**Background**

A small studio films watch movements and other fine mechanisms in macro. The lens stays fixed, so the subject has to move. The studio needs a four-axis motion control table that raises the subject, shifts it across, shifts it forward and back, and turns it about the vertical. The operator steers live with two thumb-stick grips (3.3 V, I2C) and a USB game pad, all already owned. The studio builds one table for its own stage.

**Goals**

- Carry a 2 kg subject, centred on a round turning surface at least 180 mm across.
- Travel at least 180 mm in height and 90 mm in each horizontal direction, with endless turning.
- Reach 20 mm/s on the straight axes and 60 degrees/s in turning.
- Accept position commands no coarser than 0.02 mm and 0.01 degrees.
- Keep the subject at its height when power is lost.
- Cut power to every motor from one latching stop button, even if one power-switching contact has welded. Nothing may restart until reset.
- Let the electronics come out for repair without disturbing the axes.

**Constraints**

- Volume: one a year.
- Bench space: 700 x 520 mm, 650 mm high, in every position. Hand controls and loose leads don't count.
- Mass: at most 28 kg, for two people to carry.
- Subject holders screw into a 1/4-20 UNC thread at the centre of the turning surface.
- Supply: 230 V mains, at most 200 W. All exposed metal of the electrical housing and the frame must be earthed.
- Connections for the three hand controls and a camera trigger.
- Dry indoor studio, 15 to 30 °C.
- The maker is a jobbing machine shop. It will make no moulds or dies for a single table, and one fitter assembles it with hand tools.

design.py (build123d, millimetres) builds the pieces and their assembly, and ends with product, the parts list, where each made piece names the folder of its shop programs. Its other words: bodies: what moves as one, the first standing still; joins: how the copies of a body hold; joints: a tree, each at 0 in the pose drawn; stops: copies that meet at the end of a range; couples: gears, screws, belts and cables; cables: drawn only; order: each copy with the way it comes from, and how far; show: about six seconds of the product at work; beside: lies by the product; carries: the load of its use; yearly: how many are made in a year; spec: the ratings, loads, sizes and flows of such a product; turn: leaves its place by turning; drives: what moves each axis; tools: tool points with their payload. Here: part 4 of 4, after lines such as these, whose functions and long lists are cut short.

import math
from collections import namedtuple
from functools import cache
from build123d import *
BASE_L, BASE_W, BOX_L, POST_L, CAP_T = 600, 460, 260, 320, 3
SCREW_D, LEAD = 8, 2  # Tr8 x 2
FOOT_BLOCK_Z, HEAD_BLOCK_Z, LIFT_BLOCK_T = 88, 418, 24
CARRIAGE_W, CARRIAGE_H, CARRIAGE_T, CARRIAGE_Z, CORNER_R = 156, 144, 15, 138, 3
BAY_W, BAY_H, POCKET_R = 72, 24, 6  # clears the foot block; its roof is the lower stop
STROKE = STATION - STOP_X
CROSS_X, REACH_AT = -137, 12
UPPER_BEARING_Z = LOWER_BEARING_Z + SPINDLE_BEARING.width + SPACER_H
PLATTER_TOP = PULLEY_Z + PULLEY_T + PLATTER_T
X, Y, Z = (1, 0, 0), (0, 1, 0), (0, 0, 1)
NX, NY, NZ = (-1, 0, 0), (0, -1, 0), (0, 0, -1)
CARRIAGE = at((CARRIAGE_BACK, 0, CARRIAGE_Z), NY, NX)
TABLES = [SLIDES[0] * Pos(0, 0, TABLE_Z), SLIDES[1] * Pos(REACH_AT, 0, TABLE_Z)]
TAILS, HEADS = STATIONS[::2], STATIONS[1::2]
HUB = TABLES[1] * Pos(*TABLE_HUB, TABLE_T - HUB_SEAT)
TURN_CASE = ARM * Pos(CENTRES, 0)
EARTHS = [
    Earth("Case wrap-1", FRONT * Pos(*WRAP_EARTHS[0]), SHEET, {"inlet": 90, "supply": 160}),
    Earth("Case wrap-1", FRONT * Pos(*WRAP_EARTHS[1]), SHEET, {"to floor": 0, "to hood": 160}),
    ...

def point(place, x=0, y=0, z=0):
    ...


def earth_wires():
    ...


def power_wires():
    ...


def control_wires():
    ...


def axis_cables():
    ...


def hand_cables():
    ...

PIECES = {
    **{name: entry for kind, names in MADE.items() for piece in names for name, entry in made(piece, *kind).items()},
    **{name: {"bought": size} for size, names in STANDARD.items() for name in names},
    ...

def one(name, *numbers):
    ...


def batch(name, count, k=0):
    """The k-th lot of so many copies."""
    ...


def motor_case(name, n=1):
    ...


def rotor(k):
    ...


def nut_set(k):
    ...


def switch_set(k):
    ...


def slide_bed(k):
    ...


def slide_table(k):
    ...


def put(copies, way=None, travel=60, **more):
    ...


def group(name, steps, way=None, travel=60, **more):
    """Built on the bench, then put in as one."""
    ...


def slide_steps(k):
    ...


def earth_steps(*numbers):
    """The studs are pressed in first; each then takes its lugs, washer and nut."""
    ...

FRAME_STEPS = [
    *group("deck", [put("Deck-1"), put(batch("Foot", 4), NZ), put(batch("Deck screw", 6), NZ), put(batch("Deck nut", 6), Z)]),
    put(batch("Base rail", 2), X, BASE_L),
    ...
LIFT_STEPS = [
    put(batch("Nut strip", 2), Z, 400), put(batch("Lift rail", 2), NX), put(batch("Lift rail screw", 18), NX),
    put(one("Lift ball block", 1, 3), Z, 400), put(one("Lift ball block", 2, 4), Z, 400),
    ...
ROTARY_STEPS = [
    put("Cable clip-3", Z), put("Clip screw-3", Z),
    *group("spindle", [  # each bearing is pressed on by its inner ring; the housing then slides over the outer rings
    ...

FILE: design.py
ENCLOSURE_STEPS = [
    *group("enclosure", [
        put("Case wrap-1"), put(batch("Driver stud", 8) + batch("Standoff", 6), NX), put(batch("Hood nut", 7), X),
        *earth_steps(1, 2, 3, 4), put(batch("Grommet", 2), X), put(["Mains inlet-1", "Mains rocker-1"], Y),
        *group("floor", [put("Case floor-1"), put(batch("Cover nut", 3), NX, 20), *earth_steps(5),
                         put(batch("Socket", 4) + batch("Grip socket", 2) + ["Trigger socket-1", "USB socket-1"], Z),
                         put(batch("Socket nut", 4) + batch("Small socket nut", 3) + one("USB socket nut"), NZ)], NZ),
        *group("lid", [
            put("Case lid-1"), put(batch("Hanger nut", 2), Y, 20), put(batch("Hanger nut", 2, 1), NY, 20),
            put(batch("Cover nut", 3, 1), NX, 20), *earth_steps(7), put("Reset switch-1", NZ), put("Reset switch nut-1", Z),
            put(["Stop button body-1", "Stop button head-1"], Z), put("Stop button nut-1", NZ), put("Stop button contacts-1", NZ)], Z, 80),
        put(batch("Floor rivet", 3) + batch("Lid rivet", 3), NX), put(batch("Side rivet", 2), NY), put(batch("Side rivet", 2, 1), Y),
        put(batch("Hood standoff", 2), NX), put("Power supply-1", NX), put(batch("Supply screw", 4), X),
        *group("hood", [put("Supply hood-1"), *earth_steps(6)], NX), put(batch("Hood screw", 7), NX),
        *[put([f"Stepper driver-{n}", f"Driver terminals-{n}"], path=[[12, 0, 0], [0, 0, -40], [110, 0, 0]]) for n in (1, 2, 3, 4)], put(batch("Driver nut", 8), X, 120),
        put("Controller board-1", X, 120), put(batch("Board screw", 6), X, 120),
        *group("cover", [put("Rear cover-1"), *earth_steps(8)], X), put(batch("Cover screw", 6), X),
    ], path=[[0, 0, -72], [-8, 0, 0], [0, -BASE_W, 0]]),  # closed, it passes between the near posts
    put(batch("Hanger screw", 2), NY), put(batch("Hanger screw", 2, 1), Y), put(batch("Hanger shim", 2), Z),
    *[put(f"Frame earth {part}-1", X, 30) for part in ("washer", "lug", "screw")],
    *[put([f"{name}-{n + 1}", f"{name} ring-{n + 1}"], NZ, 30) for name, count in (("Plug", 4), ("Grip plug", 2)) for n in range(count)], put("USB plug-1", NZ, 30),
    put(batch("Hand grip", 2), Z), put("Game pad-1", (-0.6, 0, 0.8)),
]

LIFT_RANGE = [FOOT_BLOCK_Z - (CARRIAGE_Z - CARRIAGE_H / 2 + BAY_H), HEAD_BLOCK_Z - (CARRIAGE_Z + CARRIAGE_H / 2)]
RANGES = {"lift": LIFT_RANGE, "cross": [-STROKE, STROKE], "reach": [-STROKE - REACH_AT, STROKE - REACH_AT]}
SUBJECT = list(point(HUB, z=PLATTER_TOP))

product = {
    "name": "Motion control table for macro filming",
    "yearly": 1,
    "pieces": PIECES,
    "bodies": {
        "frame": ["Deck-1"],
        "lift rotor": rotor(0) + ["Hand wheel-1", "Wheel set screw-1"],
        "lift": ["Lift carriage-1", "Lift target screw-1", "Shelf-1", "Near gusset-1", "Far gusset-1", "Cable clamp-3", "Side washer-4", "Side screw-4",
                 *batch("Lift ball block", 4), *batch("Lift carriage screw", 16), *batch("Lift nut screw", 2),
                 *batch("Dowel", 2), *batch("Gusset bolt", 4), *batch("Shelf bolt", 2), *batch("Shelf screw", 6), *nut_set(0), *slide_bed(0)],
        "cross rotor": rotor(1),
        "cross": slide_table(0) + slide_bed(1),
        "reach rotor": rotor(2),
        "reach": [*slide_table(1), "Spindle housing-1", "Bearing spacer-1", "Motor arm-1", "Belt-1", "Cable clip-3", "Clip screw-3",
                  *batch("Spindle bearing outer", 2), *batch("Housing screw", 4), *motor_case("Turn"), *batch("Turn motor screw", 4), *switch_set(3)],
        "turn rotor": ["Turn motor shaft-1", "Small pulley-1", "Pulley set screw-1"],
        "platter": ["Platter-1", "Spindle-1", "Large pulley-1", "Target screw-1", "Inner spacer-1", "Preload ring-1", "Spindle lock nut-1",
                    *batch("Spindle bearing inner", 2), *batch("Platter screw", 4)],
    },
    "joins": [
        *[[foot, "Deck-1", "glue"] for foot in batch("Foot", 4)],
        *[[cap, rail, "press"] for cap, rail in zip(batch("End cap", 8), 2 * (batch("Base rail", 2) + batch("Top rail", 2)))],
        *[[cap, "Column-1", "press"] for cap in batch("Column cap", 2)],
        *[[outer, block, "press"] for outer, block in zip(batch("Screw bearing outer", 3), ["Foot block-1", *batch("Bearing block", 2)])],
        *[[inner, "Spindle-1", "press"] for inner in batch("Spindle bearing inner", 2)],
        *[[dowel, plate, "press"] for k, plate in enumerate(("Lift carriage-1", "Shelf-1", "Cross carriage-1")) for dowel in batch("Dowel", 2, k)],
        *[[insert, "Switch bracket-1", "press"] for insert in batch("Insert", 2)],  # knurled, and melted in
        *[[copy, "Case wrap-1", "press"] for copy in batch("Driver stud", 8) + batch("Standoff", 6) + batch("Hood nut", 7)],
        *[[nut, tray, "press"] for k, tray in enumerate(("Case floor-1", "Case lid-1")) for nut in batch("Cover nut", 3, k)],
        *[[nut, "Case lid-1", "press"] for nut in batch("Hanger nut", 4)],
        *[[f"Earth stud-{n}", earth.panel, "press"] for n, earth in enumerate(EARTHS, 1)],
        ["Mains inlet-1", "Case wrap-1", "snap"],
    ],

    "joints": [
        {"name": "lift", "type": "slide", "on": "frame", "moves": "lift", "at": list(point(CARRIAGE)), "axis": Z, "range": RANGES["lift"]},
        {"name": "cross", "type": "slide", "on": "lift", "moves": "cross", "at": list(point(TABLES[0])), "axis": Y, "range": RANGES["cross"]},
        {"name": "reach", "type": "slide", "on": "cross", "moves": "reach", "at": list(point(TABLES[1])), "axis": X, "range": RANGES["reach"]},
        {"name": "turn", "type": "hinge", "on": "reach", "moves": "platter", "at": list(point(HUB, z=UPPER_BEARING_Z)), "axis": Z},
        *[{"name": f"{name} rotor", "type": "hinge", "on": body, "moves": f"{name} rotor", "at": list(point(station)), "axis": way}
          for name, body, station, way in zip(RANGES, ("frame", "lift", "cross"), HEADS, (Z, Y, X))],
        {"name": "turn rotor", "type": "hinge", "on": "reach", "moves": "turn rotor", "at": list(point(TURN_CASE)), "axis": Z},
    ],
    "stops": [
        {"joint": "lift", "at": RANGES["lift"][0], "between": ["Lift carriage-1", "Foot block-1"]},
        {"joint": "lift", "at": RANGES["lift"][1], "between": ["Lift carriage-1", "Head block-1"]},
        *[{"joint": name, "at": RANGES[name][end], "between": [slide_table(k)[0], f"{block}-{k + 1}"]}
          for k, name in enumerate(("cross", "reach")) for end, block in enumerate(("Bearing block", "Thrust block"))],
    ],
    "couples": [
        *[{"follows": f"{name} rotor", "drive": name, "ratio": -360 / LEAD, "between": [rotor(k)[0], nut_set(k)[0]]} for k, name in enumerate(RANGES)],
        {"follows": "turn rotor", "drive": "turn", "between": ["Small pulley-1", "Large pulley-1"], "belt": "Belt-1"},
    ],
    # Screws: a third of the holding torque rated and a half at peak, at 30% efficiency. Their lead angle of 5 degrees holds the load without power.
    # The lift's driver is set to half the motor's current. Creeping into a stop with the whole holding torque, the lift pushes 565 N and a slide 400 N:
    # this passes by shoulder or lock nut into one 725A, which bears about 660 N along its axis. Each axis homes at one end, and the controller limits the other.
    # Turn: 9 to 1 on 0.14 N m; at peak the belt pulls 17.5 N of the 26 N that six teeth bear.
    "drives": [
        {"joint": "lift", "by": ["Lift motor caps-1", "Lift motor shaft-1"], "rated": 185, "peak": 280, "speed": 20},
        {"joint": "cross", "by": ["Slide motor caps-1", "Slide motor shaft-1"], "rated": 130, "peak": 195, "speed": 20},
        {"joint": "reach", "by": ["Slide motor caps-2", "Slide motor shaft-2"], "rated": 130, "peak": 195, "speed": 20},
        {"joint": "turn", "by": ["Turn motor caps-1", "Turn motor shaft-1"], "rated": 0.7, "peak": 1.0, "speed": 60},
    ],
    "tools": [{"on": "Platter-1", "at": SUBJECT, "payload_kg": 2}],
    "carries": [{"on": ["Platter-1"], "newtons": 20}],
    # Rails
    #   230 V, 2 A: inlet, its T4A fuse and two-pole switch, then the supply (brown, blue).
    #   Earth (green): inlet and supply on Earth stud-1; floor, hood, lid, cover and frame each have a wire of their own from the wrap.
    #   24 V, 8.8 A: supply to the board's "supply" header and its 7.5 A fuse (red, black); a 1 A fuse leads on to the relays' coils, the home switches and the converter.
    #   24 V motor rail, 5.8 A at most: through two stop relays in series and a soft start to the headers "power 0" to "power 3", a pair of wires to each driver.
    #   5 V, 1 A: the board's converter; feeds controller module, step buffer and the pad's USB socket. 3.3 V, 0.1 A: the module; feeds both grips.
    # Axes: header "step k" to Stepper driver-(k+1), four cores to Socket-(k+1), and on by plug and shielded cable; its switch returns to "home k"
    #   0 lift: Lift motor 1.4 A, Home switch-1.  1 cross: Slide motor-1 1.7 A, Home switch-2.
    #   2 reach: Slide motor-2 1.7 A, Home switch-3.  3 turn: Turn motor 1 A, Home switch-4.
    #   Drivers give 3 A, plugs bear 5 A. There are no brakes, encoders or fans.
    # The stop button (header "stop", four pins) breaks each relay's coil by a contact of its own, and either relay cuts all drivers; the reset switch (header "reset") picks them up again.
    #   Their contacts close without load, and the rail then rises in 25 ms. The controller reads the rail and both contacts, and gives no pulses if one has stuck.
    # Grips: white leads, Grip socket-1 and -2, headers "grip 0" and "grip 1". Pad: black lead, USB socket, the module's host port. Camera: Trigger socket-1, header "trigger".
    "cables": earth_wires() + power_wires() + control_wires() + axis_cables() + hand_cables(),
    # The machinists press in all clinch parts and the tail bearings beforehand, and build the group "spindle"; the fitter does the rest by hand
    # Screws and nuts slide along the slots loose, and are tightened in place; wires are laid before each cover is shut
    "order": FRAME_STEPS + LIFT_STEPS + slide_steps(0) + slide_steps(1) + ROTARY_STEPS + ENCLOSURE_STEPS,
    "show": [
        {"move": {"lift": 60, "cross": 45, "reach": -55, "turn": 120}, "seconds": 3, "steady": True},
        {"move": {"lift": 130, "cross": -25, "reach": 15, "turn": 300}, "seconds": 3.5, "steady": True},
    ],
    "beside": ["Hand grip-1", "Hand grip-2", "Game pad-1"],
    "spec": {"size": [None, None, 580], "grams": 23000, "volts": 230, "watts": 200, "mates": [["Spindle-1", "1/4-20"]]},
}
